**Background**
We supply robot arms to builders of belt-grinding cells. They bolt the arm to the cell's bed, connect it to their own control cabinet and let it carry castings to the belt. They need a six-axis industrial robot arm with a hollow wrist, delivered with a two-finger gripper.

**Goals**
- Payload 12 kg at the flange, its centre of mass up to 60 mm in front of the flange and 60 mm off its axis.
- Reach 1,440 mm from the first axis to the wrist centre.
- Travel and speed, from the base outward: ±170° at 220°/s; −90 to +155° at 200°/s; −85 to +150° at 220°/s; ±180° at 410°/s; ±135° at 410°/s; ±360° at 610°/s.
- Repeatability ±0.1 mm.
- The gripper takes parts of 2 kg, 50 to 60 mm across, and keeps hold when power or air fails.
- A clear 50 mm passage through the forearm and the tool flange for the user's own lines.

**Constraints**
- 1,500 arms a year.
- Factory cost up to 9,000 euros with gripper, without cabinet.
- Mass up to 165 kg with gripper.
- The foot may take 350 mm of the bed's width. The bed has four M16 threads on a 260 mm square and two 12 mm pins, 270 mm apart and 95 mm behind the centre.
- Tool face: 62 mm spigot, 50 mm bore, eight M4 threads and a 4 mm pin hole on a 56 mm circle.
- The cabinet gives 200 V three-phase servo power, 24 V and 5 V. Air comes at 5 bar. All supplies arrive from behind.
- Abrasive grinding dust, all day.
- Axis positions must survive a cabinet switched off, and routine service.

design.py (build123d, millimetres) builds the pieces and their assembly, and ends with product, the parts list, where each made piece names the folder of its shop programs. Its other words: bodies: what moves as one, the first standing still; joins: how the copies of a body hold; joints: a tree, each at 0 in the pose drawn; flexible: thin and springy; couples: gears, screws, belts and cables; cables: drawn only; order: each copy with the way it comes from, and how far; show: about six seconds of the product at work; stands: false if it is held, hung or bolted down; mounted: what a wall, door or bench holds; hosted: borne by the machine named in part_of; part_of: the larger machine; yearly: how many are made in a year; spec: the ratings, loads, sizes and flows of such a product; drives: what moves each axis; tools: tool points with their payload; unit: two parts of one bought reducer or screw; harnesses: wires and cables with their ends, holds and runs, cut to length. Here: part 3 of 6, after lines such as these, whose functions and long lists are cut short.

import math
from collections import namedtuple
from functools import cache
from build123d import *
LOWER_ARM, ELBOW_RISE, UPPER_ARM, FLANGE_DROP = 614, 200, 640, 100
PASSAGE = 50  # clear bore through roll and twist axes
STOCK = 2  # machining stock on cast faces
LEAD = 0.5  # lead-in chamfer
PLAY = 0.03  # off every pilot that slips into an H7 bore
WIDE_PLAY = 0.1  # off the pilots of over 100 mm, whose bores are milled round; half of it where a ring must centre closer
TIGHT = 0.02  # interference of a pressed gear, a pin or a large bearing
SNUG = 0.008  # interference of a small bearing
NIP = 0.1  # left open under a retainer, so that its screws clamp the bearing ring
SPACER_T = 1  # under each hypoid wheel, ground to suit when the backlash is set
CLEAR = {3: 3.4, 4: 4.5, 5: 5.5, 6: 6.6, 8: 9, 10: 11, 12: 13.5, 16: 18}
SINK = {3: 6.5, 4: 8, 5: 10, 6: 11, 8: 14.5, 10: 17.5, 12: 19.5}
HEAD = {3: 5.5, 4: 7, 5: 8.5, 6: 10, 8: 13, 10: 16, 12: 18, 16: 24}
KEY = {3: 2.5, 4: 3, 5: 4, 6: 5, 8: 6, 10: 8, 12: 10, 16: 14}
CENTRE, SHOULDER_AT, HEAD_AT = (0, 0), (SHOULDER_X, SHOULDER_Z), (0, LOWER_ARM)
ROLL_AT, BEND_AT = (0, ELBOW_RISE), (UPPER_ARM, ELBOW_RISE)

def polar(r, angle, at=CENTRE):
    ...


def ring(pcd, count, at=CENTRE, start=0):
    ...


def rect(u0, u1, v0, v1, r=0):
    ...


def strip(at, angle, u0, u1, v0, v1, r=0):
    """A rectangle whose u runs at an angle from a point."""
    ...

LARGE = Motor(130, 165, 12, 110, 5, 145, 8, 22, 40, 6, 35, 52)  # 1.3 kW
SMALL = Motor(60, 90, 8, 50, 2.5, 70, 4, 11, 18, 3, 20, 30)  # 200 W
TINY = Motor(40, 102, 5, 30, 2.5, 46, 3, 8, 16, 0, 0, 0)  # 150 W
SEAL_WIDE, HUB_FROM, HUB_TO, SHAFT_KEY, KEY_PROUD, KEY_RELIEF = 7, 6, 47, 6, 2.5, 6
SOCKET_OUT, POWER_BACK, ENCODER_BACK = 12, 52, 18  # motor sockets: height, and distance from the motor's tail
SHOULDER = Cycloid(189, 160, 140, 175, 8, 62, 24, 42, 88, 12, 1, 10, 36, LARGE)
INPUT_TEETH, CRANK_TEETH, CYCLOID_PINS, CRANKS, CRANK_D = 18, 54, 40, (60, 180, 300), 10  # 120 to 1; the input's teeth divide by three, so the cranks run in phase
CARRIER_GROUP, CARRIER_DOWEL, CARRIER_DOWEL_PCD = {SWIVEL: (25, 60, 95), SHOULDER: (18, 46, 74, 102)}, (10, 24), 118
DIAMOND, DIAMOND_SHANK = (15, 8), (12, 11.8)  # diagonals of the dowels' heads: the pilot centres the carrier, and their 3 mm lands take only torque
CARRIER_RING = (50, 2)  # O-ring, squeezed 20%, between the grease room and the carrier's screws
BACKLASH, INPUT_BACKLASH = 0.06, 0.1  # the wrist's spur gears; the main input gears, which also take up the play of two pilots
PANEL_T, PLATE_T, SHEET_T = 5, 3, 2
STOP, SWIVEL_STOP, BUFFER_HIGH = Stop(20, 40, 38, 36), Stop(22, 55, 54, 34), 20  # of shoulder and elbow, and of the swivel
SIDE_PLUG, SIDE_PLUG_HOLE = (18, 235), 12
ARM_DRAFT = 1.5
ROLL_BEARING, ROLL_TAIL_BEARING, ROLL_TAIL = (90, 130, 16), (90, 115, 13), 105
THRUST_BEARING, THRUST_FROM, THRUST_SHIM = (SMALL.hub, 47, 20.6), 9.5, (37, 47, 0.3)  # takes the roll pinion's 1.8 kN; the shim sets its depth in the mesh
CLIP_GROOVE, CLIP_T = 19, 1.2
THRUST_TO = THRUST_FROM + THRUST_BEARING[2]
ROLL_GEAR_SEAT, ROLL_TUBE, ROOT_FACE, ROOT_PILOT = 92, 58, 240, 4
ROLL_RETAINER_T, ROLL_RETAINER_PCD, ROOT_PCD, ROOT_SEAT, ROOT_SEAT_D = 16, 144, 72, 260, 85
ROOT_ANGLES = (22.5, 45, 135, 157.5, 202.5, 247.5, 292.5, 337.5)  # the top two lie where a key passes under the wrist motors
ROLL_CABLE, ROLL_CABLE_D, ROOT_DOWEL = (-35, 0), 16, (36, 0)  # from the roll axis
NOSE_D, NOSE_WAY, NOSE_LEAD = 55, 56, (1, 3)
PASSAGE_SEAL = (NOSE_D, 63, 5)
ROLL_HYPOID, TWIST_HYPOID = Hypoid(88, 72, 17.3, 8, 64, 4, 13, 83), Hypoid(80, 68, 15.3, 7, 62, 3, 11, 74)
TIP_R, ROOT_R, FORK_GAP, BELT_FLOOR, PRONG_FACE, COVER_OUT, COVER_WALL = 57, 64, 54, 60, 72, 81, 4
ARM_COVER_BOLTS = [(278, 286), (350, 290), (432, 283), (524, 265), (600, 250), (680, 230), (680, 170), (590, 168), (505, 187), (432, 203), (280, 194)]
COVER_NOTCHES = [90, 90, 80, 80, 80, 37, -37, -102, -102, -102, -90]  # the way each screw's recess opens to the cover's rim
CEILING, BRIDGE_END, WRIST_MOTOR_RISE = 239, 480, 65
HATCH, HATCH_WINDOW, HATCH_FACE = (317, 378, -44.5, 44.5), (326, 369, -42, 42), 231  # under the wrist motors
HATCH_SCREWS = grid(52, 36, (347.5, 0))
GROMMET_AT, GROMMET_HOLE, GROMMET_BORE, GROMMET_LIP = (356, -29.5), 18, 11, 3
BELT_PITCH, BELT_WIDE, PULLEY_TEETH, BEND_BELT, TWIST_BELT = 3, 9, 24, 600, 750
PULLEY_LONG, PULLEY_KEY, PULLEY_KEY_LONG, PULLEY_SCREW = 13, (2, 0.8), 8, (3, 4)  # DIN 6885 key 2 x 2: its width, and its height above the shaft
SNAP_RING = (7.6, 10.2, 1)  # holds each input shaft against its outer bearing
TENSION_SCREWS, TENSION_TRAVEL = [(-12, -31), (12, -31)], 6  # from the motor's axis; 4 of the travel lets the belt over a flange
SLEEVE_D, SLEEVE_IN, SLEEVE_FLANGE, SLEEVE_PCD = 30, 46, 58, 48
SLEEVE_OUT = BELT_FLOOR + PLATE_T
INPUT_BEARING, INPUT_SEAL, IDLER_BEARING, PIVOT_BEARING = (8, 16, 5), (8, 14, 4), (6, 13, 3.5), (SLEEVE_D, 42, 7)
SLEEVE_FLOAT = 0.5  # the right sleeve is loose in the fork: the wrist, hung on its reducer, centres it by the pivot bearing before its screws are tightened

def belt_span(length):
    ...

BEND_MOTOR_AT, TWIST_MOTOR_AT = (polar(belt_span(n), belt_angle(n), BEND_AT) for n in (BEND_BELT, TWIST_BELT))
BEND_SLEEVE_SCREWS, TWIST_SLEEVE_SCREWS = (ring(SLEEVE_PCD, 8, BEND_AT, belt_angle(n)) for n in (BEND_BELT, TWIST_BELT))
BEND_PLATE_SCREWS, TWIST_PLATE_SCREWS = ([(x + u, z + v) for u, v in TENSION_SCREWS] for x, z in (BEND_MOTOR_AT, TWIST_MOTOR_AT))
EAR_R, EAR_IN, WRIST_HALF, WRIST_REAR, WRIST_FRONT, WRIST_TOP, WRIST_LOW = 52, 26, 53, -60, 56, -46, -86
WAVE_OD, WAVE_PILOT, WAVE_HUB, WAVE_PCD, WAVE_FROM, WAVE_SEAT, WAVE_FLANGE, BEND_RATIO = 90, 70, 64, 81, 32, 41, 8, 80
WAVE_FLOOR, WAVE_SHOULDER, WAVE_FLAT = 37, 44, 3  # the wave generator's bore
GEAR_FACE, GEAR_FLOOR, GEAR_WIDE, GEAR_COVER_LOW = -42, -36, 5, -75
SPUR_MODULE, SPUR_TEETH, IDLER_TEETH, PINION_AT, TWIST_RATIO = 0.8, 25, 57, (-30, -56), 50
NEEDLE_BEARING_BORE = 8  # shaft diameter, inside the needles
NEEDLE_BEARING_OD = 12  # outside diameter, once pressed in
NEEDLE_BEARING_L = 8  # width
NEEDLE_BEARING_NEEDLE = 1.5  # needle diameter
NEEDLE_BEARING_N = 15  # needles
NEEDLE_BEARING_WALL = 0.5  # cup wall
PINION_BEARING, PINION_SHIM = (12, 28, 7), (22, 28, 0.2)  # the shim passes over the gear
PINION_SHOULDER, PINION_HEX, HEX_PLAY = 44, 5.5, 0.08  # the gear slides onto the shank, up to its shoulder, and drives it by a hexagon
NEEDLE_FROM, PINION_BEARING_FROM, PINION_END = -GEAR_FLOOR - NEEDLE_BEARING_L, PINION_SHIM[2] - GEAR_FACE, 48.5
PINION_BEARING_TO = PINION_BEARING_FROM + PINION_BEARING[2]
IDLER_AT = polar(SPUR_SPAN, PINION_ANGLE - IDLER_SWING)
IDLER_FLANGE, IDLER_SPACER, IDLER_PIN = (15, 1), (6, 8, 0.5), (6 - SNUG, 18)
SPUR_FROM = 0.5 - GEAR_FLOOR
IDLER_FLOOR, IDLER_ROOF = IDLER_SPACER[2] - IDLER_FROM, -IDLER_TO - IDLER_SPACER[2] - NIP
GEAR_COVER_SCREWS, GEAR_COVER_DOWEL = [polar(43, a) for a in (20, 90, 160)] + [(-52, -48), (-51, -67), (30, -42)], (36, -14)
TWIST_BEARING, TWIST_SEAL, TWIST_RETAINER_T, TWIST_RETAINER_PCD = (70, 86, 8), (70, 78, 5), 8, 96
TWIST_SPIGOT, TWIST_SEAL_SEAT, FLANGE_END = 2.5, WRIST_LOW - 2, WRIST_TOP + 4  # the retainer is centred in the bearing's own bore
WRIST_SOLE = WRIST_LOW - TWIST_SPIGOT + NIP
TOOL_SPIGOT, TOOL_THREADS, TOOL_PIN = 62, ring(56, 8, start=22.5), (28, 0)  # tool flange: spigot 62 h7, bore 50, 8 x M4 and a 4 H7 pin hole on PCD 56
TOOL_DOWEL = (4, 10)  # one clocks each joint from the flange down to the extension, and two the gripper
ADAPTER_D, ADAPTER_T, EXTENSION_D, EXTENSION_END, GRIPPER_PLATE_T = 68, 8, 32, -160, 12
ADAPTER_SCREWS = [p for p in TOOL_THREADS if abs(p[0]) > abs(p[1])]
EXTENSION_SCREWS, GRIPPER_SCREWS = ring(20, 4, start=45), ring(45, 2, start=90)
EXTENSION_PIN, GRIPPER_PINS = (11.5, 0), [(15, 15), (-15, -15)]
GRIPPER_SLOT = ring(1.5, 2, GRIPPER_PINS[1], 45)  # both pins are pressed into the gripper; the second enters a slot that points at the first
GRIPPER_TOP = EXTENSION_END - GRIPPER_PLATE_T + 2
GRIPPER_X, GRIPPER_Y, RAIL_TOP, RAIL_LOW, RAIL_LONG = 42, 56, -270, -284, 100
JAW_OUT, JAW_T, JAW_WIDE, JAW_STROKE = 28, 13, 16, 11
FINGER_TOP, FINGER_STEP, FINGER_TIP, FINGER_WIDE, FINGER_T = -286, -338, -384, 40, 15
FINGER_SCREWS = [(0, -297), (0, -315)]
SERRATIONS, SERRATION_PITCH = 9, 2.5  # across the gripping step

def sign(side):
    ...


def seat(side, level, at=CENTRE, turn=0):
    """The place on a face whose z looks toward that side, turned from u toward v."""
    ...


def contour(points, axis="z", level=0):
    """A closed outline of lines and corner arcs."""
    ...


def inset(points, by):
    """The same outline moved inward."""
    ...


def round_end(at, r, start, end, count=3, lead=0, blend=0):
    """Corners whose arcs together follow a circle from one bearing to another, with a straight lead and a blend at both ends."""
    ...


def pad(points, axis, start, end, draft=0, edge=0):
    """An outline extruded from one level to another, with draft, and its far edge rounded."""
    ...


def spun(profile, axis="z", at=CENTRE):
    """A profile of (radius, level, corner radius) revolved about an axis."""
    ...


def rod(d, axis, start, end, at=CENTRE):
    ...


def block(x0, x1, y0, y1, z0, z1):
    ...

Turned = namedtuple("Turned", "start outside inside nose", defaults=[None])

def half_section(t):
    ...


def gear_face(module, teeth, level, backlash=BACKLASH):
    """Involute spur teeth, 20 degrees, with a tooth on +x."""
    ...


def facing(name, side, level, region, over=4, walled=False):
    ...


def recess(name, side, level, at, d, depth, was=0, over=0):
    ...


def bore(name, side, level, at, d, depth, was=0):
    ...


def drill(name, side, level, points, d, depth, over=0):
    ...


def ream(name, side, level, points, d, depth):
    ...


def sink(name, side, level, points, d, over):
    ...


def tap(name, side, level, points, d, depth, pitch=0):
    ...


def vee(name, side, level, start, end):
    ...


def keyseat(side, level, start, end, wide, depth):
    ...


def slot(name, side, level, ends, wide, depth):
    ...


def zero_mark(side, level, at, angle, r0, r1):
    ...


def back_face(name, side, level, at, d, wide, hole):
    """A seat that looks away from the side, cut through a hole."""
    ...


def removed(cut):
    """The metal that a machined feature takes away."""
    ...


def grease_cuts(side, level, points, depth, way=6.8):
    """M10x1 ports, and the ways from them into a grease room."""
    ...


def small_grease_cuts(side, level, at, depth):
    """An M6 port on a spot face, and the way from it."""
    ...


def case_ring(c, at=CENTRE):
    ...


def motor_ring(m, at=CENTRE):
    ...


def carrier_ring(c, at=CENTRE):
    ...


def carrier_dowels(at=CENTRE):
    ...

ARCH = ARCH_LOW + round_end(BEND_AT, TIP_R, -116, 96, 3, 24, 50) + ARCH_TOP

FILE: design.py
RIM_WALL, BOLT_BOSS = 6, 12


@cache
def upper_arm_casting():
    out = PRONG_FACE + STOCK
    widest = inset(ARCH, -PRONG_FACE * math.tan(math.radians(ARM_DRAFT)))
    fork = [(ROOT_SEAT + STOCK, 44, 1), (330, 46, 100), (500, FORK_GAP + 1, 100), (596, FORK_GAP + 1), (602, FORK_GAP - 1.5), (720, FORK_GAP - 1.5)]
    with BuildPart() as part:
        add([pad(widest, "y", 0, way * out, ARM_DRAFT) for way in (-1, 1)])
        add(spun([(0, ROOT_FACE - STOCK), (ROOT_R, ROOT_FACE - STOCK), (ROOT_R + 2, 274, 20), (57, 298, 10), (40, 306), (0, 306)], "x", ROLL_AT))
        channel = pad(fork + [(x, -y, *r) for x, y, *r in fork[::-1]], "z", 100, 320)
        add(channel.cut(pad([(250, CEILING), (BRIDGE_END, CEILING, 22), (BRIDGE_END + 10, 330), (250, 330)], "y", -out, out)), mode=Mode.SUBTRACT)
        add([pad(inset(ARCH, RIM_WALL), "y", way * BELT_FLOOR, way * (out + 1)) for way in (-1, 1)], mode=Mode.SUBTRACT)  # belt rooms
        for way, (x, z) in ((1, BEND_MOTOR_AT), (-1, TWIST_MOTOR_AT)):
            add([rod(BOLT_BOSS, "y", way * (BELT_FLOOR - 1), way * (out - 0.5), at) for at in ARM_COVER_BOLTS])
            add([rod(SLEEVE_FLANGE + 2, "y", way * (BELT_FLOOR - 1), way * (BELT_FLOOR + 1.5), BEND_AT), pad(rect(x - 26, x + 24 + TENSION_TRAVEL, z - 40, z + 18, 5), "y", way * (BELT_FLOOR - 1), way * (BELT_FLOOR + 1.5))])
        add(pad([(270, CEILING + 4.5, 4), (470, CEILING + 4.5, 14), (476, 275, 8), (404, 288, 60), (270, 288, 6)], "y", -50, 50), mode=Mode.SUBTRACT)  # motor room
        for way, (x, z) in ((1, BEND_MOTOR_AT), (-1, TWIST_MOTOR_AT)):
            add(pad(rect(x - 27 - way * 4.5, x + 29.5 - way * 2, z - 21.5, z + 22, 3), "y", way * 45, way * (BELT_FLOOR + 3)), mode=Mode.SUBTRACT)
        add(block(HATCH[0] - 4, HATCH[1], -50, 50, HATCH_FACE - STOCK, CEILING + 1))
        add(pad(rect(*HATCH_WINDOW, 4), "z", HATCH_FACE - 5, CEILING + 8), mode=Mode.SUBTRACT)  # the wrist motors are plugged through here
        add([rod(PASSAGE, "x", 230, 270, ROLL_AT), rod(SLEEVE_D - 2 * STOCK, "y", -out, out, BEND_AT)], mode=Mode.SUBTRACT)
    return part.part


def prong_cuts(side, motor, plate_screws):
    s, (x, z) = sign(side), motor
    return [facing("cover face", side, s * PRONG_FACE, rect(250, 705, 135, 305)),
            facing("motor plate seat", side, s * BELT_FLOOR, rect(x - 28, x + 26 + TENSION_TRAVEL, z - 42, z + 21.5, 6.5), 13, walled=True),
            recess("sleeve seat", side, s * BELT_FLOOR, BEND_AT, SLEEVE_FLANGE + 4, 0, 0, 2),
            tap("cover", side, s * PRONG_FACE, ARM_COVER_BOLTS, 4, 9.2),
            tap("motor plate", side, s * BELT_FLOOR, plate_screws, 5, 17.5)]


ROOT_SCREWS = [polar(ROOT_PCD / 2, a, ROLL_AT) for a in ROOT_ANGLES]
UPPER_ARM_CUTS = [
    *prong_cuts("+y", BEND_MOTOR_AT, BEND_PLATE_SCREWS),
    bore("left sleeve", "+y", BELT_FLOOR, BEND_AT, SLEEVE_D, 9),
    drill("bend reducer screws", "+y", BELT_FLOOR, BEND_SLEEVE_SCREWS, CLEAR[4], 9),
    *prong_cuts("-y", TWIST_MOTOR_AT, TWIST_PLATE_SCREWS),
    bore("right sleeve", "-y", -BELT_FLOOR, BEND_AT, SLEEVE_D + SLEEVE_FLOAT, 9),
    tap("sleeve screws", "-y", -BELT_FLOOR, TWIST_SLEEVE_SCREWS, 4, 9.2),
    facing("root face", "-x", ROOT_FACE, rect(-70, 70, 130, 270)),
    bore("root pilot", "-x", ROOT_FACE, ROLL_AT, ROLL_BEARING[0] + WIDE_PLAY / 2, ROOT_PILOT, PASSAGE - 2),
    drill("root screws", "-x", ROOT_FACE + ROOT_PILOT, ROOT_SCREWS, CLEAR[6], 21),
    drill("wrist harness", "-x", ROOT_FACE + ROOT_PILOT, [(ROLL_CABLE[0], ELBOW_RISE)], ROLL_CABLE_D, 24),
    ream("dowel", "-x", ROOT_FACE + ROOT_PILOT, [(ROOT_DOWEL[0], ELBOW_RISE)], 6, 9),
    back_face("seat of the root screws", "-x", ROOT_SEAT, ROLL_AT, ROOT_SEAT_D, STOCK + 1, PASSAGE),
    zero_mark("-x", ROOT_FACE, ROLL_AT, 90, ROOT_R - 5, ROOT_R + 2),
    facing("fork", "+x", 594, rect(-FORK_GAP, FORK_GAP, 125, 275, 11), 106, walled=True),
    zero_mark("+x", UPPER_ARM + TIP_R, ROLL_AT, 180, FORK_GAP - 2, FORK_GAP + 10),
    facing("hatch face", "-z", HATCH_FACE, rect(HATCH[0] - 9, HATCH[1] + 9, HATCH[2] - 0.5, HATCH[3] + 0.5, 8.5), STOCK + 0.5, walled=True),
    tap("hatch", "-z", HATCH_FACE, HATCH_SCREWS, 3, 7)]


def make_upper_arm():
    with BuildPart() as part:
        add(upper_arm_casting())
        for cut in UPPER_ARM_CUTS:
            add(removed(cut), mode=Mode.SUBTRACT)
    return part.part


def make_motor_hatch():  # the harness and its grommet slide in from the edge
    with BuildPart() as part:
        with BuildSketch():
            add(Face(contour(rect(*HATCH, 3))))
            with Locations(GROMMET_AT):
                Circle(GROMMET_HOLE / 2, mode=Mode.SUBTRACT)
                Rectangle(GROMMET_BORE + 3, GROMMET_HOLE, align=(Align.CENTER, Align.MAX), mode=Mode.SUBTRACT)
            with Locations(*HATCH_SCREWS):
                Circle(CLEAR[3] / 2, mode=Mode.SUBTRACT)
        extrude(amount=SHEET_T)
    return part.part


@cache
def belt_cover_casting(way):
    face = way * (PRONG_FACE - STOCK)
    with BuildPart() as part:
        add(pad(ARCH, "y", face, way * COVER_OUT, 2, 4))
        add(pad(inset(ARCH, RIM_WALL - 1), "y", face - way, way * (COVER_OUT - COVER_WALL), 3), mode=Mode.SUBTRACT)
        add([spun([(0, face), (BOLT_BOSS / 2 - 0.3, face), (BOLT_BOSS / 2 + 0.2, way * (COVER_OUT - 3)), (0, way * (COVER_OUT - 3))], "y", at) for at in ARM_COVER_BOLTS])
    return part.part

def belt_cover_cuts(way):
    inner, outer = ("-y", "+y")[::way]
    return [facing("joint face", inner, way * PRONG_FACE, rect(250, 705, 135, 305)), drill("screws", inner, way * PRONG_FACE, ARM_COVER_BOLTS, CLEAR[4], 6),
            *(recess("room for a pulley", inner, way * (SHAFT_END + 1.5), at, 32, 0, over=2) for at in (BEND_AT, BEND_MOTOR_AT if way > 0 else TWIST_MOTOR_AT)),
            *(facing("screw recess", outer, way * (PRONG_FACE + 4), strip(at, angle, -4.5, 17, -4.5, 4.5, 4), 6, walled=True) for at, angle in zip(ARM_COVER_BOLTS, COVER_NOTCHES))]


def belt_cover(way):
    with BuildPart() as part:
        add(belt_cover_casting(way))
        for cut in belt_cover_cuts(way):
            add(removed(cut), mode=Mode.SUBTRACT)
    return part.part


def make_left_belt_cover():
    return belt_cover(1)


def make_right_belt_cover():
    return belt_cover(-1)


WRIST_MOTOR_PLATE_CUTS = [tap("motor screws", "+z", PLATE_T, motor_ring(TINY), TINY.screw, 5)]


def make_wrist_motor_plate():  # slotted, to tension the belt
    with BuildPart() as part:
        with BuildSketch():
            add(Face(contour(rect(-25, 25, -39, 20.5, 5))))
            Circle(TINY.pilot / 2 + 0.15, mode=Mode.SUBTRACT)
            with Locations(*TENSION_SCREWS):
                SlotCenterToCenter(2 * TENSION_TRAVEL, CLEAR[5], mode=Mode.SUBTRACT)
        extrude(amount=PLATE_T)
        for cut in WRIST_MOTOR_PLATE_CUTS:
            add(removed(cut), mode=Mode.SUBTRACT)
    return part.part


# The pieces on the bend axis lie along z, at their distance from the wrist's centre.
INPUT_SEAL_BACK = SLEEVE_IN + INPUT_BEARING[2] + 0.5 + INPUT_SEAL[2]
PIVOT_SLEEVE = Turned(SLEEVE_IN, [(SLEEVE_D - 0.01, BELT_FLOOR), (SLEEVE_FLANGE, SLEEVE_OUT)],
                      [(INPUT_BEARING[1] - SNUG, SLEEVE_IN + INPUT_BEARING[2]), (INPUT_SEAL[1], INPUT_SEAL_BACK), (12, SLEEVE_OUT - INPUT_BEARING[2]), (INPUT_BEARING[1] - SNUG, SLEEVE_OUT)])
PIVOT_SLEEVE_CUTS = [drill("screws", "+z", SLEEVE_OUT, ring(SLEEVE_PCD, 8), CLEAR[4], PLATE_T + 0.5)]
SHAFT_END = SLEEVE_OUT + PULLEY_LONG
BEND_SHAFT_END = SHAFT_END - 3  # the head of the screw that draws the wave generator against the shoulder lies in the pulley's bore
BEND_SHAFT = Turned(WAVE_FLOOR + 0.5, [(TINY.shaft, WAVE_SHOULDER), (12, SLEEVE_IN - 0.5), (10, SLEEVE_IN), (TINY.shaft, BEND_SHAFT_END)], [(CLEAR[3], BEND_SHAFT_END)])
TWIST_SHAFT = Turned(SPUR_FROM, [(SPUR_MODULE * (SPUR_TEETH + 2), SPUR_FROM + GEAR_WIDE), (10, SLEEVE_IN), (TINY.shaft, SHAFT_END)], [])
PULLEY_KEY_FROM, SNAP_GROOVE = SLEEVE_OUT + 2, (SNAP_RING[0], SNAP_RING[2] + NIP, SLEEVE_OUT + (SNAP_RING[2] + NIP) / 2)  # the groove's diameter, width and level
TWIST_SHAFT_CUTS = [keyseat("+x", TINY.shaft / 2, (0, PULLEY_KEY_FROM + PULLEY_KEY[0] / 2), (0, SHAFT_END + 2), PULLEY_KEY[0], PULLEY_KEY[0] - PULLEY_KEY[1])]
BEND_SHAFT_CUTS = TWIST_SHAFT_CUTS + [facing("flat for the wave generator", "-z", WAVE_SHOULDER - 0.5, rect(WAVE_FLAT, WAVE_FLAT + 10, -10, 10, 4.5), 7, walled=True)]
IDLER_GEAR = Turned(SPUR_FROM, [(SPUR_MODULE * (IDLER_TEETH + 2), SPUR_FROM + GEAR_WIDE)], [(IDLER_BEARING[1] - SNUG, SPUR_FROM + GEAR_WIDE)])
PINION_HUB_END, CLAMP_DISC, COUNTERSINK = PINION_BEARING_TO - NIP, 16, 6.72
PINION_GEAR = Turned(SPUR_FROM, [(SPUR_MODULE * (SPUR_TEETH + 2), SPUR_FROM + GEAR_WIDE), (15, PINION_BEARING_FROM), (PINION_BEARING[0] + TIGHT / 2, PINION_HUB_END)],
                     [(NEEDLE_BEARING_BORE, PINION_SHOULDER), (PINION_HEX + 0.1, PINION_HUB_END)])


def make_pivot_sleeve():
    with BuildPart() as part:
        revolve(half_section(PIVOT_SLEEVE), Axis.Z)
        for cut in PIVOT_SLEEVE_CUTS:
            add(removed(cut), mode=Mode.SUBTRACT)
    return part.part


def snap_groove():
    return Pos(0, 0, SLEEVE_OUT) * make_ring(*SNAP_RING[:2], SNAP_GROOVE[1])


def make_bend_shaft():
    with BuildPart() as part:
        revolve(half_section(BEND_SHAFT), Axis.Z)
        add(snap_groove(), mode=Mode.SUBTRACT)
        for cut in BEND_SHAFT_CUTS:
            add(removed(cut), mode=Mode.SUBTRACT)
    return part.part


def spur_gear(blank, teeth, cuts=()):
    with BuildPart() as part:
        revolve(half_section(blank), Axis.Z)
        with BuildSketch(Plane.XY.offset(SPUR_FROM)):
            Circle(SPUR_MODULE * teeth)
            add(gear_face(SPUR_MODULE, teeth, 0), mode=Mode.SUBTRACT)
        extrude(amount=GEAR_WIDE, mode=Mode.SUBTRACT)
        for cut in cuts:
            add(removed(cut), mode=Mode.SUBTRACT)
    return part.part


def make_twist_gear_shaft():
    with BuildPart() as part:
        add(spur_gear(TWIST_SHAFT, SPUR_TEETH, TWIST_SHAFT_CUTS))
        add(snap_groove(), mode=Mode.SUBTRACT)
    return part.part


def make_idler_gear():
    return spur_gear(IDLER_GEAR, IDLER_TEETH)


def hexagon(flats):
    return ring(flats / math.cos(math.pi / 6), 6)


def make_pinion_gear():  # it comes off by hand, with its bearing, when the shim is changed
    with BuildPart() as part:
        add(spur_gear(PINION_GEAR, SPUR_TEETH))
        add(pad(hexagon(PINION_HEX), "z", PINION_SHOULDER, PINION_HUB_END), mode=Mode.SUBTRACT)
    return part.part


def make_clamp_disc():  # one screw through it draws pinion, gear and bearing together, with no end play
    with BuildPart() as part:
        with BuildSketch():
            Circle(CLAMP_DISC / 2)
        extrude(amount=SHEET_T)
        with Locations((0, 0, SHEET_T)):
            CounterSinkHole(CLEAR[3] / 2, COUNTERSINK / 2, counter_sink_angle=90)
    return part.part


# ================================================================ wrist
def ear(low, r=0):
    return [(WRIST_REAR + 1, low, r), (38, low, r), *round_end(CENTRE, EAR_R, -30, 170, 3, 14, 15), (WRIST_REAR + 1, -30, 20)]


TWIST_BEARING_TOP = WRIST_LOW + TWIST_BEARING[2]


@cache
def wrist_body_casting():
    half = WRIST_HALF + STOCK
    plan = [(WRIST_REAR, -half, 6), (WRIST_FRONT, -half, 18), (WRIST_FRONT, half, 18), (WRIST_REAR, half, 6)]
    with BuildPart() as part:
        add(pad(plan, "z", WRIST_SOLE - STOCK, WRIST_TOP, 1, 3))
        add(spun([(0, WRIST_TOP - 1), (PASSAGE_SEAL[1] / 2 + 8, WRIST_TOP - 1), (PASSAGE_SEAL[1] / 2 + 3, FLANGE_END), (0, FLANGE_END)]))  # roof of the passage seal
        add([pad(ear(-60), "y", way * (WRIST_HALF - 1.5), way * EAR_IN) for way in (-1, 1)])
        add(spun([(0, -95), (38, -95), (37, -63, 3), (PASSAGE / 2 - STOCK, -63), (PASSAGE / 2 - STOCK, -40), (0, -40)]), mode=Mode.SUBTRACT)
        add(spun([(0, 60), (WAVE_OD / 2 - 1, 60), (WAVE_OD / 2 - 2, WAVE_SEAT + STOCK), (WAVE_PILOT / 2 - STOCK, WAVE_SEAT + STOCK), (WAVE_PILOT / 2 - 3, WAVE_FROM + 1), (0, WAVE_FROM + 1)], "y"), mode=Mode.SUBTRACT)
    return part.part


GEAR_ROOM_TOP = -60
TWIST_GREASE = grease_cuts("+y", WRIST_HALF, ring(40, 2, (0, -68)), 21)
# In the ears: the bend reducer's inlet, which leads to its middle, and its outlet; the spur gears' inlet, which drains through the needle bearing
EAR_GREASE = [small_grease_cuts("+z", EAR_R - 2.5, at, depth) for at, depth in (((10.5, WAVE_FROM), 44), ((-10.5, WAVE_FROM), 19), ((-8, GEAR_FLOOR + 0.5), 44))]
WRIST_BODY_CUTS = [
    *(facing("side", side, sign(side) * WRIST_HALF, rect(-65, 60, -92, -40)) for side in ("+y", "-y")),
    *TWIST_GREASE,
    *(cut for port in EAR_GREASE for cut in port),
    facing("flange side", "-z", WRIST_SOLE, rect(-65, 60, -58, 58)),
    recess("ring gear room", "-z", WRIST_SOLE, CENTRE, TWIST_HYPOID.od + 2, GEAR_ROOM_TOP - WRIST_SOLE, PASSAGE - 4),
    bore("twist bearing seat", "-z", WRIST_SOLE, CENTRE, TWIST_BEARING[1], TWIST_BEARING_TOP - WRIST_SOLE, TWIST_HYPOID.od),
    recess("way for the flange's nose", "-z", GEAR_ROOM_TOP, CENTRE, NOSE_WAY, FLANGE_END + 1 - GEAR_ROOM_TOP, PASSAGE - 4),
    bore("passage seal seat", "-z", GEAR_ROOM_TOP, CENTRE, PASSAGE_SEAL[1], WRIST_TOP - GEAR_ROOM_TOP, NOSE_WAY),
    tap("retainer", "-z", WRIST_SOLE, ring(TWIST_RETAINER_PCD, 8, start=22.5), 3, 7),
    recess("room for the reducer", "+y", WAVE_SEAT, CENTRE, WAVE_OD + 2, 0, WAVE_PILOT - 8, 13),
    bore("reducer pilot", "+y", WAVE_SEAT, CENTRE, WAVE_PILOT, WAVE_SEAT - WAVE_FROM + 1),
    tap("reducer", "+y", WAVE_SEAT, ring(WAVE_PCD, 12), 3, 9),
    facing("gear cover face", "-y", GEAR_FACE, rect(-80, 76, GEAR_COVER_LOW - 0.5, 70, 11), 12, walled=True),
    recess("idler room", "-y", GEAR_FACE, IDLER_AT, SPUR_MODULE * (IDLER_TEETH + 5), GEAR_FLOOR - GEAR_FACE),
    recess("input gear room", "-y", GEAR_FACE, CENTRE, SPUR_MODULE * (SPUR_TEETH + 5), GEAR_FLOOR - GEAR_FACE),
    recess("pinion gear room", "-y", GEAR_FACE, PINION_AT, SPUR_MODULE * (SPUR_TEETH + 5), GEAR_FLOOR - GEAR_FACE),
    sink("pinion room", "-y", -18, [PINION_AT], TWIST_HYPOID.pinion + 0.6, 18),
    bore("needle bearing seat", "-y", GEAR_FLOOR, PINION_AT, NEEDLE_BEARING_OD - TIGHT, NEEDLE_BEARING_L + 0.2, 11),
    sink("idler seat", "-y", IDLER_FLOOR, [IDLER_AT], IDLER_FLANGE[0] + 2, 1),
    ream("idler pin", "-y", IDLER_FLOOR, [IDLER_AT], IDLER_BEARING[0] - PLAY, 5),
    ream("cover dowel", "-y", GEAR_FACE, [GEAR_COVER_DOWEL], 6, 10),
    tap("gear cover", "-y", GEAR_FACE, GEAR_COVER_SCREWS, 4, 9.2)]


def make_wrist_body():
    with BuildPart() as part:
        add(wrist_body_casting())
        for cut in WRIST_BODY_CUTS:
            add(removed(cut), mode=Mode.SUBTRACT)
    return part.part


@cache
def gear_cover_casting():
    with BuildPart() as part:
        add(pad(ear(GEAR_COVER_LOW, 4), "y", GEAR_FACE + STOCK, -WRIST_HALF - STOCK, 1.5))
    return part.part


GEAR_COVER_CUTS = [
    facing("joint face", "+y", GEAR_FACE, rect(-65, 58, -80, 58)),
    recess("way for the input gear", "+y", GEAR_FACE, CENTRE, 38, 13.5),
    bore("pinion bearing seat", "+y", GEAR_FACE, PINION_AT, PINION_BEARING[1], PINION_BEARING[2] + 2 * PINION_SHIM[2]),
    recess("room for the clamp disc", "+y", -PINION_BEARING_TO, PINION_AT, 21, SHEET_T + 0.4),
    sink("idler seat", "+y", IDLER_ROOF, [IDLER_AT], IDLER_FLANGE[0] + 2, GEAR_FACE - IDLER_ROOF),
    ream("pins", "+y", GEAR_FACE, [IDLER_AT, GEAR_COVER_DOWEL], 6, 7),
    facing("outer face", "-y", -WRIST_HALF, rect(-65, 58, -80, 58)),
    bore("pivot bearing seat", "-y", -WRIST_HALF, CENTRE, PIVOT_BEARING[1] - TIGHT, PIVOT_BEARING[2], 38),
    zero_mark("-y", -WRIST_HALF, CENTRE, 270, TIP_R, TIP_R + 12),
    sink("screw heads", "-y", GEAR_FACE - 4, GEAR_COVER_SCREWS, SINK[4], 7),
    drill("screws", "-y", GEAR_FACE - 4, GEAR_COVER_SCREWS, CLEAR[4], 4.5)]


def make_gear_cover():
    with BuildPart() as part:
        add(gear_cover_casting())
        for cut in GEAR_COVER_CUTS:
            add(removed(cut), mode=Mode.SUBTRACT)
    return part.part


FLANGE_TOP, TWIST_RETAINER_OUT = TWIST_BEARING_TOP + SPACER_T + TWIST_HYPOID.web, WRIST_LOW - TWIST_RETAINER_T
TWIST_SCREW_SEAT = TWIST_RETAINER_OUT + 3.2
TOOL_FLANGE = Turned(-FLANGE_DROP, [(TOOL_SPIGOT - PLAY, 6 - FLANGE_DROP), (TWIST_SEAL[0], WRIST_LOW - 1.5), (75, WRIST_LOW), (TWIST_BEARING[0], TWIST_BEARING_TOP - NIP), (NOSE_D - PLAY, FLANGE_END)],
                     [(PASSAGE, FLANGE_END)], FLANGE_END)
TOOL_FLANGE_CUTS = [tap("tool threads", "-z", -FLANGE_DROP, TOOL_THREADS, 4, 9.2), tap("ring gear", "+z", TWIST_BEARING_TOP, ring(TWIST_HYPOID.pcd, 8), 3, 9),
                    ream("tool pin", "-z", -FLANGE_DROP, [TOOL_PIN], TOOL_DOWEL[0], 6), zero_mark("-z", 6 - FLANGE_DROP, CENTRE, 0, TOOL_SPIGOT / 2 + 2.5, TWIST_SEAL[0] / 2 + 1)]
TWIST_RETAINER = Turned(TWIST_RETAINER_OUT, [(2 * WRIST_HALF - 1, WRIST_LOW - TWIST_SPIGOT), (TWIST_BEARING[1] - WIDE_PLAY, WRIST_LOW)],
                        [(TWIST_SEAL[1], TWIST_SEAL_SEAT), (76.5, WRIST_LOW - 0.8), (81, WRIST_LOW)])
TWIST_RETAINER_CUTS = [sink("screw heads", "-z", TWIST_SCREW_SEAT, ring(TWIST_RETAINER_PCD, 8, start=22.5), SINK[3], TWIST_SCREW_SEAT - TWIST_RETAINER_OUT),
                       drill("screws", "-z", TWIST_SCREW_SEAT, ring(TWIST_RETAINER_PCD, 8, start=22.5), CLEAR[3], 3.3),
                       zero_mark("-z", TWIST_RETAINER_OUT, CENTRE, 0, TWIST_SEAL[1] / 2 + 2, WRIST_HALF + 1)]


def make_tool_flange():
    with BuildPart() as part:
        revolve(half_section(TOOL_FLANGE), Axis.Z)
        for cut in TOOL_FLANGE_CUTS:
            add(removed(cut), mode=Mode.SUBTRACT)
    return part.part


def make_twist_retainer():
    with BuildPart() as part:
        revolve(half_section(TWIST_RETAINER), Axis.Z)
        for cut in TWIST_RETAINER_CUTS:
            add(removed(cut), mode=Mode.SUBTRACT)
    return part.part


# ================================================================ gripper
EXTENSION = Turned(EXTENSION_END, [(EXTENSION_D - PLAY, -FLANGE_DROP - ADAPTER_T), (ADAPTER_D, 3 - FLANGE_DROP)], [])
EXTENSION_CUTS = [bore("flange pilot", "+z", 3 - FLANGE_DROP, CENTRE, TOOL_SPIGOT, 3), drill("flange screws", "+z", -FLANGE_DROP, ADAPTER_SCREWS, CLEAR[4], ADAPTER_T + 0.5),
                  drill("driver holes", "+z", -FLANGE_DROP, GRIPPER_SCREWS, 8, ADAPTER_T + 0.5), tap("gripper plate", "-z", EXTENSION_END, EXTENSION_SCREWS, 5, 13.5),
                  ream("flange pin", "+z", -FLANGE_DROP, [TOOL_PIN], TOOL_DOWEL[0], 5), ream("plate pin", "-z", EXTENSION_END, [EXTENSION_PIN], TOOL_DOWEL[0], 6)]


def make_extension():
    with BuildPart() as part:
        revolve(half_section(EXTENSION), Axis.Z)
        for cut in EXTENSION_CUTS:
            add(removed(cut), mode=Mode.SUBTRACT)
    return part.part


GRIPPER_PLATE = rect(-GRIPPER_X / 2, GRIPPER_X / 2, -GRIPPER_Y / 2 - 1, GRIPPER_Y / 2 + 1, 5)
GRIPPER_PLATE_CUTS = [bore("extension pilot", "+z", GRIPPER_TOP + GRIPPER_PLATE_T, CENTRE, EXTENSION_D, 2),
                      drill("screws", "+z", GRIPPER_TOP + GRIPPER_PLATE_T, EXTENSION_SCREWS + GRIPPER_SCREWS, CLEAR[5], GRIPPER_PLATE_T + 0.5),
                      sink("screw heads", "-z", GRIPPER_TOP + 6, EXTENSION_SCREWS, SINK[5], 6),
                      ream("extension pin", "+z", EXTENSION_END, [EXTENSION_PIN], TOOL_DOWEL[0], 5), ream("gripper pin", "-z", GRIPPER_TOP, GRIPPER_PINS[:1], TOOL_DOWEL[0] + PLAY, 6),
                      slot("slot for the second gripper pin", "-z", GRIPPER_TOP, GRIPPER_SLOT, TOOL_DOWEL[0] + WIDE_PLAY / 2, 6)]


def make_gripper_plate():
    with BuildPart() as part:
        extrude(Face(contour(GRIPPER_PLATE, "z", GRIPPER_TOP)), amount=GRIPPER_PLATE_T)
        for cut in GRIPPER_PLATE_CUTS:
            add(removed(cut), mode=Mode.SUBTRACT)
    return part.part


FINGER_IN, FINGER_OUT, FINGER_SLOT = JAW_OUT - 2, JAW_OUT + FINGER_T, 7
FINGER = [(-FINGER_WIDE / 2, FINGER_TOP, 2), (-FINGER_WIDE / 2, FINGER_TIP, 2), (-FINGER_SLOT / 2, FINGER_TIP, 1), (-FINGER_SLOT / 2, FINGER_TIP + 36, 3.2),
          (FINGER_SLOT / 2, FINGER_TIP + 36, 3.2), (FINGER_SLOT / 2, FINGER_TIP, 1), (FINGER_WIDE / 2, FINGER_TIP, 2), (FINGER_WIDE / 2, FINGER_TOP, 2)]
FINGER_CUTS = [facing("seat for the jaw", "-y", JAW_OUT, rect(-JAW_WIDE / 2 - PLAY, JAW_WIDE / 2 + PLAY, -330, FINGER_TOP + 10, 4.5), 2.5, walled=True),
               facing("gripping step", "-y", JAW_OUT + 5, rect(-32, 32, FINGER_TIP - 12, FINGER_STEP - 18, 6.5), 7.5, walled=True),
               drill("screws", "-y", JAW_OUT, FINGER_SCREWS, CLEAR[6], FINGER_T + 0.5), sink("screw heads", "+y", FINGER_OUT - 7, FINGER_SCREWS, SINK[6], 7),
               *(vee("serration", "-y", JAW_OUT + 5, *ring(FINGER_WIDE + 4, 2, (0, FINGER_TIP + SERRATION_PITCH * (k + 1)))) for k in range(SERRATIONS))]


def make_finger():
    with BuildPart() as part:
        add(pad(FINGER, "y", FINGER_IN, FINGER_OUT))
        for cut in FINGER_CUTS:
            add(removed(cut), mode=Mode.SUBTRACT)
    return part.part


# ================================================================ bought units
def socket_screw(d, length, button=False):
    """ISO 4762 cap screw, or ISO 7380 button head."""
    high = 0.55 * d if button else d
    head = [(0.95 * d, 0), (0.95 * d, 0.15 * high), (0.75 * d, 0.7 * high), (0.4 * d, high)] if button else [(HEAD[d] / 2, 0), (HEAD[d] / 2, 0.9 * high), (0.45 * HEAD[d], high)]
    with BuildPart() as part:
        add(spun([(0, -length), (0.38 * d, -length), (d / 2, 0.12 * d - length), (d / 2, 0), *head, (0, high)]))
        with BuildSketch(Plane.XY.offset(high)):
            RegularPolygon((0.6 * d if button else KEY[d]) / 2, 6, major_radius=False)
        extrude(amount=-0.55 * high, mode=Mode.SUBTRACT)
    return part.part


def countersunk_screw(d, length):
    with BuildPart() as part:
        add(spun([(0, -length), (0.4 * d, -length), (d / 2, 0.1 * d - length), (d / 2, (d - COUNTERSINK) / 2), (COUNTERSINK / 2, 0), (0, 0)]))
        with BuildSketch():
            RegularPolygon(d / 3, 6, major_radius=False)
        extrude(amount=-0.44 * d, mode=Mode.SUBTRACT)
    return part.part


@cache
def make_screw(standard, d, length):
    if standard == "ISO10642":
        return countersunk_screw(d, length)
    return socket_screw(d, length, standard == "ISO7380")


def make_headless_screw(d, length):
    with BuildPart() as part:
        add(rod(d, "z", -length, 0))
        with BuildSketch():
            RegularPolygon(d / 4, 6, major_radius=False)
        extrude(amount=-0.4 * length, mode=Mode.SUBTRACT)
    return part.part


def make_ring(inner, outer, width):
    with BuildPart() as part:
        with BuildSketch():
            Circle(outer / 2)
            Circle(inner / 2, mode=Mode.SUBTRACT)
        extrude(amount=width)
    return part.part


def make_nut():  # ISO 4032 M4
    with BuildPart() as part:
        with BuildSketch():
            RegularPolygon(3.5, 6, major_radius=False)
            Circle(2, mode=Mode.SUBTRACT)
        extrude(amount=3.2)
    return part.part


def make_needle_bearing_cup():
    with BuildPart() as cup:
        Cylinder(NEEDLE_BEARING_OD / 2, NEEDLE_BEARING_L)
        fillet(cup.edges().filter_by(GeomType.CIRCLE), 0.8 * NEEDLE_BEARING_WALL)  # drawn and rolled over
        Cylinder(NEEDLE_BEARING_OD / 2 - NEEDLE_BEARING_WALL, NEEDLE_BEARING_L - 2 * NEEDLE_BEARING_WALL, mode=Mode.SUBTRACT)
        Cylinder(NEEDLE_BEARING_BORE / 2 + 0.2 * NEEDLE_BEARING_NEEDLE, NEEDLE_BEARING_L, mode=Mode.SUBTRACT)  # the lips keep the cage in
    return Pos(0, 0, NEEDLE_BEARING_L / 2) * cup.part


def make_needle_bearing_needles():
    middle, room = (NEEDLE_BEARING_BORE + NEEDLE_BEARING_NEEDLE) / 2, NEEDLE_BEARING_L - 2 * NEEDLE_BEARING_WALL
    with BuildPart() as needles:
        Cylinder(middle + 0.25 * NEEDLE_BEARING_NEEDLE, room - 0.2)  # the cage
        Cylinder(middle - 0.2 * NEEDLE_BEARING_NEEDLE, room, mode=Mode.SUBTRACT)
        with PolarLocations(middle, NEEDLE_BEARING_N):
            Cylinder(NEEDLE_BEARING_NEEDLE / 2 - 0.01, room - 0.4 * NEEDLE_BEARING_NEEDLE - 0.6)
    return Pos(0, 0, NEEDLE_BEARING_L / 2) * needles.part


def make_inner_ring(d, od, width):
    return make_ring(d, d + 0.32 * (od - d), width)


def make_outer_ring(d, od, width):
    """With the rolling elements and their seals."""
    r, race = (d + 0.32 * (od - d)) / 2 + 0.05, (od - 0.3 * (od - d)) / 2
    with BuildPart() as part:
        add(spun([(r, 0.3), (race, 0.3), (race, 0), (od / 2, 0), (od / 2, width), (race, width), (race, width - 0.3), (r, width - 0.3)]))
    return part.part


def make_flanged_ring():
    with BuildPart() as part:
        add([make_outer_ring(*IDLER_BEARING), make_ring(IDLER_BEARING[1] - 1, *IDLER_FLANGE)])
    return part.part


def make_lip_seal(d, od, width, dust_lip=False):
    r, h = d / 2, (od - d) / 2
    shape = [(0.93, 0), (1, 0.1), (1, 0.9), (0.93, 1), (0.74, 1), (0.72, 0.28), (0.3, 0.28), (0.32, 0.95), (0.2, 0.95), (0, 0.76), (0, 0.68), (0.18, 0.28)]
    shape += [(0, 0.1), (0, 0.02), (0.2, 0.1), (0.24, 0)] if dust_lip else [(0.2, 0)]
    with BuildPart() as part:
        add(spun([(r + a * h, b * width) for a, b in shape]))
    return part.part


def make_dowel(d, length):
    with BuildPart() as part:
        revolve(half_section(Turned(0, [(d, length)], [])), Axis.Z)
    return part.part


def make_diamond_pin(d, length):
    """The shank is pressed in; the head keeps two lands, toward +x and -x"""
    u, v = (diagonal / 2 for diagonal in DIAMOND)
    with BuildPart() as part:
        revolve(half_section(Turned(0, [(DIAMOND_SHANK[0] + TIGHT, DIAMOND_SHANK[1]), (d, length)], [])), Axis.Z)
        with BuildSketch(Plane.XY.offset(DIAMOND_SHANK[1])):
            Circle(d)
            Polygon((u, 0), (0, v), (-u, 0), (0, -v), mode=Mode.SUBTRACT)
        extrude(amount=length, mode=Mode.SUBTRACT)
    return part.part


def key_size(m):
    return (SHAFT_KEY, KEY_PROUD) if m.shaft > 12 else (4, 1.5) if m is SMALL else PULLEY_KEY


def make_servo(m):
    """Stator, brake and encoder of an AC servomotor: its face on z = 0, its sockets toward +x."""
    s, h, tail = m.square, m.square / 2, -m.long
    cut = (m.pcd / 2 - HEAD[m.screw] / 2 - 1.5) * math.sqrt(2) - h
    octagon = [(a * u, b * v, 2) for a, b, flip in ((1, 1, 1), (-1, 1, -1), (-1, -1, 1), (1, -1, -1)) for u, v in ((h, cut), (cut, h))[::flip]]
    flute = HEAD[m.screw] / 2 + 0.5
    with BuildPart() as part:
        add(pad(rect(-h, h, -h, h, s / 12), "z", 0, -m.flange))
        add(spun([(0, 0), (m.pilot / 2 - PLAY / 2, 0), (m.pilot / 2 - PLAY / 2, m.pilot_high - LEAD), (m.pilot / 2 - LEAD, m.pilot_high), (0, m.pilot_high)]))
        if s > SMALL.square:
            add(pad(inset(octagon, 0.5), "z", -m.flange, 0.56 * tail))
            add(spun([(0, 0.55 * tail), (0.44 * s, 0.55 * tail), (0.44 * s, 0.8 * tail, 4), (0, 0.8 * tail)]))  # brake
            add([pad(strip(CENTRE, a, 0.4 * s, 0.48 * s, -1.5, 1.5), "z", 0.55 * tail, 0.76 * tail) for a in range(30, 331, 15)])
            add(pad(rect(-0.3 * s, 0.36 * s, -0.3 * s, 0.3 * s, 12), "z", 0.79 * tail, tail, edge=4))  # encoder
            add(pad(rect(-15, 15, tail + POWER_BACK - 15, tail + POWER_BACK + 15, 3), "x", 0.3 * s, h))
            add([rod(26 if m is LARGE else 21, "x", 0.3 * s, h + SOCKET_OUT, (0, tail + POWER_BACK)), rod(15, "x", 0.3 * s, h, (0, tail + ENCODER_BACK))])
        else:
            add(pad(inset(rect(-h, h, -h, h, s / 12), 0.5), "z", -m.flange, tail, edge=1.5))
            add([pad(strip(at, 90 * k, -flute, s, -flute, s, flute), "z", -m.flange, tail) for k, at in enumerate(motor_ring(m))], mode=Mode.SUBTRACT)
            add([block(h - 2, h + 9, -6, 6, z - 7, z + 7) for z in lead_levels(m)])
        add([rod(CLEAR[m.screw], "z", -m.flange, 0, at) for at in motor_ring(m)], mode=Mode.SUBTRACT)
        add(rotor_core(m, 0.4).fuse(rod(m.shaft + 0.1, "z", 0.9 * tail - 0.1, m.pilot_high + 1)), mode=Mode.SUBTRACT)
    return part.part


def lead_levels(m):
    """Where the power and the encoder lead leave a small motor."""
    return -26, 9 - m.long


def rotor_core(m, gap=0):
    """Magnet drum and brake disc."""
    r, s, tail = m.shaft / 2 - 1, m.square, -m.long
    return spun([(0, -m.flange - 6 + gap), (0.26 * s + gap, -m.flange - 6 + gap), (0.26 * s + gap, 0.5 * tail - gap), (r, 0.5 * tail - gap), (r, 0.66 * tail + gap),
                 (0.28 * s + gap, 0.66 * tail + gap), (0.28 * s + gap, 0.7 * tail - gap), (0, 0.7 * tail - gap)])


def make_rotor(m):
    (wide, proud), key = key_size(m), (5, m.shaft_long - 1) if m is TINY else (HUB_FROM + 2, 0.8 * m.shaft_long)
    with BuildPart() as part:
        add([rod(m.shaft, "z", -0.9 * m.long, m.shaft_long), rotor_core(m)])
        add(block(0, m.shaft / 2 + proud, -wide / 2, wide / 2, *key))
        if m.tip_screw:
            add(rod(m.tip_screw, "z", m.shaft_long - 3.2 * m.tip_screw, m.shaft_long), mode=Mode.SUBTRACT)
    return part.part


def crank_span(c):
    return c.module * (INPUT_TEETH + CRANK_TEETH) / 2


def crank_reach(c):
    return min(crank_span(c) + c.module * CRANK_TEETH / 2, c.carrier / 2 - 2)


def o_ring_level(c):
    return c.wall + c.flange_to + 5


def make_cycloid_case(c):
    """Pin ring and outer races of a cycloidal reducer, at their distance from the motor's face."""
    w, r, end, groove = c.wall, c.body / 2 - WIDE_PLAY / 2, c.wall + c.long, o_ring_level(c)
    with BuildPart() as part:
        add(spun([(c.carrier / 2 + 0.05, w + 6), (r, w + 6), (r, w + c.flange_from), (c.od / 2, w + c.flange_from), (c.od / 2, w + c.flange_to), (r, w + c.flange_to),
                  (r, groove - 1.35), (c.body / 2 - 1.6, groove - 1.35), (c.body / 2 - 1.6, groove + 1.35), (r, groove + 1.35), (r, end - 1), (r - 1, end),
                  (crank_reach(c) + 0.1, end), (crank_reach(c) + 0.1, end - 4), (c.carrier / 2 + 0.05, end - 4), (c.carrier / 2 + 0.05, w + 18),
                  (c.carrier / 2 + 3, w + 18), (c.carrier / 2 + 3, w + 10), (c.carrier / 2 + 0.05, w + 10)]))
        add([rod(c.screw if c is SHOULDER else CLEAR[c.screw], "z", w + c.flange_from, w + c.flange_to, at) for at in case_ring(c)], mode=Mode.SUBTRACT)
    return part.part


def make_cycloid_carrier(c):
    w, r, end = c.wall, c.carrier / 2 - WIDE_PLAY / 4, c.wall + c.long
    with BuildPart() as part:
        add(spun([(c.motor.hub / 2 + 2, w), (r - LEAD, w), (r, w + LEAD), (r, w + 10.05), (r + 2.9, w + 10.05), (r + 2.9, w + 17.95), (r, w + 17.95), (r, end - 4.05),
                  (crank_reach(c), end - 4.05), (crank_reach(c), end), (12, end), (12, HUB_TO + 2), (c.motor.hub / 2 + 2, HUB_TO + 2)]))
        add([rod(c.hub_screw, "z", w, w + 2 * c.hub_screw, at) for at in carrier_ring(c)], mode=Mode.SUBTRACT)
        if c is SHOULDER:
            add([rod(CARRIER_DOWEL[0] + PLAY, "z", w, w + CARRIER_DOWEL[1] / 2 + 1, at) for at in carrier_dowels()], mode=Mode.SUBTRACT)
        add(Pos(0, 0, w) * make_ring(sum(CARRIER_RING) - 2.7, sum(CARRIER_RING) + 2.7, 1.6), mode=Mode.SUBTRACT)
        add([Pos(*polar(crank_span(c), a), end) * crank_stub(0.05) for a in CRANKS], mode=Mode.SUBTRACT)
    return part.part


def crank_stub(gap=0):
    r = CRANK_D / 2 + gap
    return spun([(0, 2), (r, 2), (r, gap - 8), (r + 3, gap - 8), (r + 3, -20 - gap), (r, -20 - gap), (r, -28 - gap), (0, -28 - gap)])


def make_crank_gear(c):
    with BuildPart() as part:
        extrude(gear_face(c.module, CRANK_TEETH, 1, INPUT_BACKLASH), amount=c.face, dir=(0, 0, 1))
        add(crank_stub())
    return part.part


def make_o_ring(inner, cord):
    with BuildPart() as part:
        Torus((inner + cord) / 2, cord / 2)
    return part.part


def make_ring_gear(h):
    """The wheel of a lapped hypoid set, on its seat at z = 0."""
    with BuildPart() as part:
        add(spun([(NOSE_D / 2 + LEAD, 0), (h.od / 2 - 3, 0), (h.od / 2 - 3, 1), (h.od / 2, 1), (h.od / 2, h.high - 1), (h.od / 2 - 1, h.high), (h.rim / 2, h.high), (h.rim / 2, h.web),
                  (NOSE_D / 2, h.web), (NOSE_D / 2, LEAD)]))
        add([rod(CLEAR[h.screw], "z", 0, h.web, at) for at in ring(h.pcd, 8)], mode=Mode.SUBTRACT)
    return part.part


ROLL_PINION_END = 47

def make_roll_pinion():
    wide, proud = key_size(SMALL)
    with BuildPart() as part:
        revolve(half_section(Turned(3, [(SMALL.hub + SNUG, THRUST_TO), (24, THRUST_TO + 1.5), (ROLL_HYPOID.pinion, ROLL_PINION_END)], [])), Axis.Z)
        add([rod(SMALL.shaft + PLAY, "z", 0, SMALL.shaft_long + 0.5), seat("-z", THRUST_FROM) * make_ring(CLIP_GROOVE, 24, CLIP_T + 0.1)], mode=Mode.SUBTRACT)
        add(block(0, SMALL.shaft / 2 + proud + 0.3, -wide / 2, wide / 2, 0, SMALL.shaft_long - 2), mode=Mode.SUBTRACT)
    return part.part


def make_circlip():  # DIN 471
    with BuildPart() as part:
        with BuildSketch():
            with Locations((0, 0.5)):
                Circle(CLIP_GROOVE / 2 + 2.1)
            with Locations((0, -10.5)):
                RectangleRounded(11.6, 4.4, 1.5)
            Circle(CLIP_GROOVE / 2, mode=Mode.SUBTRACT)
            Rectangle(3.6, CLIP_GROOVE, align=(Align.CENTER, Align.MAX), mode=Mode.SUBTRACT)
            with Locations(*ring(7.6, 2, (0, -10.8))):
                Circle(1, mode=Mode.SUBTRACT)
        extrude(amount=CLIP_T)
    return part.part


def make_twist_pinion():  # its shank is hard and ground
    head, shank = TWIST_HYPOID.pinion / 2, (NEEDLE_BEARING_BORE - SNUG) / 2
    with BuildPart() as part:
        add(spun([(0, 19), (head, 19, LEAD), (head, NEEDLE_FROM - 1, LEAD), (shank, NEEDLE_FROM - 1), (shank, PINION_SHOULDER - 1), (shank - 0.2, PINION_SHOULDER), (0, PINION_SHOULDER)]))
        add(pad(hexagon(PINION_HEX - HEX_PLAY), "z", PINION_SHOULDER, PINION_END))
        add(rod(3, "z", PINION_END - 8, PINION_END), mode=Mode.SUBTRACT)
    return part.part


def make_wave_ring():
    """Circular spline and outer race of the flat strain wave unit"""
    r, end = WAVE_HUB / 2 + 0.05, WAVE_SEAT + WAVE_FLANGE
    with BuildPart() as part:
        add(spun([(15, WAVE_FROM), (WAVE_PILOT / 2 - PLAY / 2, WAVE_FROM), (WAVE_PILOT / 2 - PLAY / 2, WAVE_SEAT), (WAVE_OD / 2, WAVE_SEAT), (WAVE_OD / 2, end), (r, end), (r, end - 2),
                  (r + 3, end - 2), (r + 3, end - 6), (r, end - 6), (r, WAVE_SEAT), (25.4, WAVE_SEAT), (25.4, WAVE_FROM + 2), (15, WAVE_FROM + 2)]))
        add([rod(CLEAR[3], "z", WAVE_SEAT, end, at) for at in ring(WAVE_PCD, 12)], mode=Mode.SUBTRACT)
    return part.part


def make_wave_hub():
    """Flexspline and inner race"""
    r, end = WAVE_HUB / 2, WAVE_SEAT + WAVE_FLANGE
    with BuildPart() as part:
        add(spun([(SLEEVE_D / 2, WAVE_SEAT + 0.3), (r, WAVE_SEAT + 0.3), (r, end - 5.95), (r + 3, end - 5.95), (r + 3, end - 2.05), (r, end - 2.05), (r, FORK_GAP), (SLEEVE_D / 2, FORK_GAP)]))
        add([rod(4, "z", FORK_GAP - 9, FORK_GAP, at) for at in ring(SLEEVE_PCD, 8)], mode=Mode.SUBTRACT)
    return part.part


def make_wave_generator():
    with BuildPart() as part:
        add([rod(50.4, "z", WAVE_FROM + 2.3, WAVE_SEAT), rod(18, "z", WAVE_FROM, WAVE_SHOULDER)])
        add(rod(TINY.shaft + 0.01, "z", WAVE_FLOOR, FORK_GAP).cut(block(WAVE_FLAT + PLAY, 9, -9, 9, 0, WAVE_SHOULDER - 1)), mode=Mode.SUBTRACT)
        add(rod(3, "z", WAVE_FROM, WAVE_FLOOR), mode=Mode.SUBTRACT)
    return part.part


PULLEY_R = PULLEY_TEETH * BELT_PITCH / (2 * math.pi)  # pitch radius; HTD 3M: the land lies 0.38 inside it
BELT_MIDDLE, KEY_BACK = 7, TINY.shaft / 2 + PULLEY_KEY[1]
PULLEY_SCREW_TIPS = {"+x": KEY_BACK, "+y": TINY.shaft / 2}  # one set screw bears on the key, the other on the shaft


def make_pulley():
    r, step = PULLEY_R - 0.38, 360 / PULLEY_TEETH
    groove = [(r, -0.37), (r - 1.28, -0.25), (r - 1.28, 0.25), (r, 0.37)]
    with BuildPart() as part:
        add(pad([polar(q, step * (k + 0.5 + f)) for k in range(PULLEY_TEETH) for q, f in groove], "z", 2, PULLEY_LONG - 1))
        add([rod(25, "z", 1, 2), rod(25, "z", PULLEY_LONG - 1, PULLEY_LONG)])
        add([rod(TINY.shaft, "z", 0, PULLEY_LONG), block(0, KEY_BACK + 0.2, -PULLEY_KEY[0] / 2, PULLEY_KEY[0] / 2, 0, PULLEY_LONG)], mode=Mode.SUBTRACT)
        add([rod(PULLEY_SCREW[0], side, 0, 15, (0, BELT_MIDDLE)) for side in PULLEY_SCREW_TIPS], mode=Mode.SUBTRACT)
    return part.part


def make_pulley_key():
    r = PULLEY_KEY[0] / 2
    with BuildPart() as part:
        add(pad(rect(-r, r, PULLEY_KEY_FROM, PULLEY_KEY_FROM + PULLEY_KEY_LONG, r), "x", KEY_BACK - 2 * r, KEY_BACK))
    return part.part


def make_snap_ring():
    with BuildPart() as part:
        add(make_ring(*SNAP_RING))
        add(block(-SNAP_RING[1], 0, -1, 1, 0, SNAP_RING[2]), mode=Mode.SUBTRACT)
    return part.part


def make_belt(length):
    """HTD 3M, round two equal pulleys on the x axis"""
    span, wrap = belt_span(length), math.pi * PULLEY_R

    def along(s, out):
        way, s = (1, s) if s < length / 2 else (-1, s - length / 2)
        x, y = (s, PULLEY_R + out) if s < span else polar(PULLEY_R + out, 90 - 180 * (s - span) / wrap, (span, 0))
        return (x, y) if way > 0 else (span - x, -y)
    tooth = [(-1, -0.36), (-0.5, -1.5), (0.5, -1.5), (1, -0.36)]
    back = PULLEY_R + 0.8
    inside = Wire.make_polygon([along((k + 0.5) * BELT_PITCH + u, out) for k in range(length // BELT_PITCH) for u, out in tooth])
    with BuildPart() as part:
        extrude(Face(contour(rect(-back, span + back, -back, back, back)), [inside]), amount=BELT_WIDE, dir=(0, 0, 1))
    return part.part


def make_buffer(stop):
    return make_ring(stop.pin - 0.4, stop.buffer, BUFFER_HIGH - 1)


def make_cover_plug():
    r = SIDE_PLUG_HOLE / 2
    with BuildPart() as part:
        add(spun([(r - 1.5, -2.5), (r, -2.5), (r + 0.6, 0), (r, 0), (r, SHEET_T), (r + 3, SHEET_T), (r + 3, SHEET_T + 4, 2), (0, SHEET_T + 4), (0, SHEET_T + 1), (r - 1.5, SHEET_T + 1)]))
    return part.part
